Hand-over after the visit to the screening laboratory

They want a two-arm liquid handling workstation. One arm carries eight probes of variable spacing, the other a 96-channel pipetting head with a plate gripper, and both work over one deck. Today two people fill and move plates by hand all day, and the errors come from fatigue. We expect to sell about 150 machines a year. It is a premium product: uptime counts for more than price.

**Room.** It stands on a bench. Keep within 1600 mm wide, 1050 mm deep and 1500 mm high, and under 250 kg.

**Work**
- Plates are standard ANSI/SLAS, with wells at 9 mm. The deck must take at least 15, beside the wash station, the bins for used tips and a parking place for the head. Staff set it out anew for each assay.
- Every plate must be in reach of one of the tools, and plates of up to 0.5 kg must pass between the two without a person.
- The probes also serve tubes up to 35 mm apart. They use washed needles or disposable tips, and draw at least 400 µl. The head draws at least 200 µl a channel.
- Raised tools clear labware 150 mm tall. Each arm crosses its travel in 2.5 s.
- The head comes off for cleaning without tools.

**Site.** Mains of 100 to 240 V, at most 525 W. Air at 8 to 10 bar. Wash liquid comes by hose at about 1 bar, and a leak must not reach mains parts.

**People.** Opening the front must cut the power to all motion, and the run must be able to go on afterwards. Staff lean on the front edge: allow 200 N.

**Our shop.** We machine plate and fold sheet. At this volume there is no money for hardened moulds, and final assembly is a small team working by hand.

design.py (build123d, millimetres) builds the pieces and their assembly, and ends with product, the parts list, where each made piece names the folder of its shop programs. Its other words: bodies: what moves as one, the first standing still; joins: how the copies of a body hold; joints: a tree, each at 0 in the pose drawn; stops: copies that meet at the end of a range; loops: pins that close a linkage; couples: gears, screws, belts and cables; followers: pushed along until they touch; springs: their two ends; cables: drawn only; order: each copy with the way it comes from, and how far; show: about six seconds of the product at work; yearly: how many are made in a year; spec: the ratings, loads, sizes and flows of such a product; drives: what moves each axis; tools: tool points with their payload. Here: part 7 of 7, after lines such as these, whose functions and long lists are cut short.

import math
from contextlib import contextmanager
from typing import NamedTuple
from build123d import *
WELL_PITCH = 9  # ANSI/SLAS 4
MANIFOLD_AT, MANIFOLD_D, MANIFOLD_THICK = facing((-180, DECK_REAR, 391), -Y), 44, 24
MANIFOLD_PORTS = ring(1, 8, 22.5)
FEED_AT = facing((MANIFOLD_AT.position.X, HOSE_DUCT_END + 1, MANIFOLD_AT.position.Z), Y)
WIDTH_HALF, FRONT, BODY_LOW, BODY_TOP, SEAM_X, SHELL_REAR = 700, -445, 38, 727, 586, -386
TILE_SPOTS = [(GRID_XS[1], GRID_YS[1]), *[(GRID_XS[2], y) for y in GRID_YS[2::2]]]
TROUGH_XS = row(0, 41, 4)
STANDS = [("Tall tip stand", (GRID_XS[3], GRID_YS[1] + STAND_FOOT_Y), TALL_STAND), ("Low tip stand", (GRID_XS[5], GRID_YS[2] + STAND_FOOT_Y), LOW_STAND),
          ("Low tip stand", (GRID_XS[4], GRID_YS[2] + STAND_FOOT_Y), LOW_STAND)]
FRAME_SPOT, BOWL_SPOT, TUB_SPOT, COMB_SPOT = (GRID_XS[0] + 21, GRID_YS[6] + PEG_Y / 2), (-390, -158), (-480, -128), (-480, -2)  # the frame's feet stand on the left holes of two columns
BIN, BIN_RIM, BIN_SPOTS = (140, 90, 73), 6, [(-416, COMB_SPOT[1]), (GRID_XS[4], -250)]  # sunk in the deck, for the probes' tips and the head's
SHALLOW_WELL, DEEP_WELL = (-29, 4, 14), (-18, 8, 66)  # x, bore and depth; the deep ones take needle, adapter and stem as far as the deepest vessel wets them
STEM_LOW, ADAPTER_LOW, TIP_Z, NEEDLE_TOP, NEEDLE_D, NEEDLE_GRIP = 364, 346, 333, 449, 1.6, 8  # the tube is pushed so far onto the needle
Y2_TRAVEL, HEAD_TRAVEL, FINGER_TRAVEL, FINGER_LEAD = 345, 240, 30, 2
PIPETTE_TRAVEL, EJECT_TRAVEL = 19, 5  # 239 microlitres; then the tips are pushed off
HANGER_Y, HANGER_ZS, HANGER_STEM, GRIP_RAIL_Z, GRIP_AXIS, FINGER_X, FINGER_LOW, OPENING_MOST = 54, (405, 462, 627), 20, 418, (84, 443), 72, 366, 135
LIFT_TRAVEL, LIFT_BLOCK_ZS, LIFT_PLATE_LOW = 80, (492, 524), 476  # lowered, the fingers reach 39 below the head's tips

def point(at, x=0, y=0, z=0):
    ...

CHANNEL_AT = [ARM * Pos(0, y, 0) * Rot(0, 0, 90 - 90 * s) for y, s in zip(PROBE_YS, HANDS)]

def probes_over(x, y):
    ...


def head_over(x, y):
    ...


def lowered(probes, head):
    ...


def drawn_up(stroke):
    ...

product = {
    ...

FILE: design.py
    "show": [
        {"move": {**probes_over(TILE_SPOTS[0][0] + TROUGH_XS[1], TILE_SPOTS[0][1]), **head_over(*STANDS[1][1])}, "seconds": 0.9},
        {"move": lowered(195, 149), "seconds": 0.6},
        {"move": {**drawn_up(50), "plunger": -PIPETTE_TRAVEL}, "seconds": 0.5},
        {"move": lowered(0, 0), "seconds": 0.5},
        {"move": {**probes_over(TILE_SPOTS[2][0] - WELL_PITCH / 2, TILE_SPOTS[2][1]), **head_over(*STANDS[2][1])}, "seconds": 0.7},
        {"move": lowered(207, 149), "seconds": 0.6},
        {"move": {**drawn_up(20), "plunger": 0}, "seconds": 0.5},
        {"move": lowered(0, 0), "seconds": 0.5},
        {"move": {**probes_over(BOWL_SPOT[0] + DEEP_WELL[0], BOWL_SPOT[1]), **head_over(TILE_SPOTS[2][0], TILE_SPOTS[2][1] - GRIP_AXIS[0])}, "seconds": 0.9},
        {"move": {**lowered(218, 165), "gripper lift": -LIFT_TRAVEL}, "seconds": 0.6},
        {"move": {**drawn_up(0), "gripper": -5}, "seconds": 0.4},
        {"move": {"gripper": 0}, "seconds": 0.2},
        {"move": {**lowered(0, 0), "gripper lift": 0}, "seconds": 0.5},
        {"move": {"Y1": 0, "span": -180, "gripper": -FINGER_TRAVEL, **head_over(*BIN_SPOTS[1])}, "seconds": 0.8},
    ],
    "spec": {"size": [2 * WIDTH_HALF, 890, None], "grams": 202000, "volts": 230, "watts": 525, "loads": [{"on": "Sill-1", "newtons": 200, "way": [0, 0, -1], "at": [0, -415, 107]}], "flows": [
        {"of": "water", "bar": 1, "in": point(FEED_AT, z=15), "out": point(MANIFOLD_AT, *[28 * u for u in MANIFOLD_PORTS[0]], MANIFOLD_THICK - 7), "bore": 1.5},
        {"of": "water", "bar": 3, "in": point(CHANNEL_AT[-1], z=NEEDLE_TOP - 1), "out": point(CHANNEL_AT[-1], z=TIP_Z + 1), "bore": 0.8}]},
}
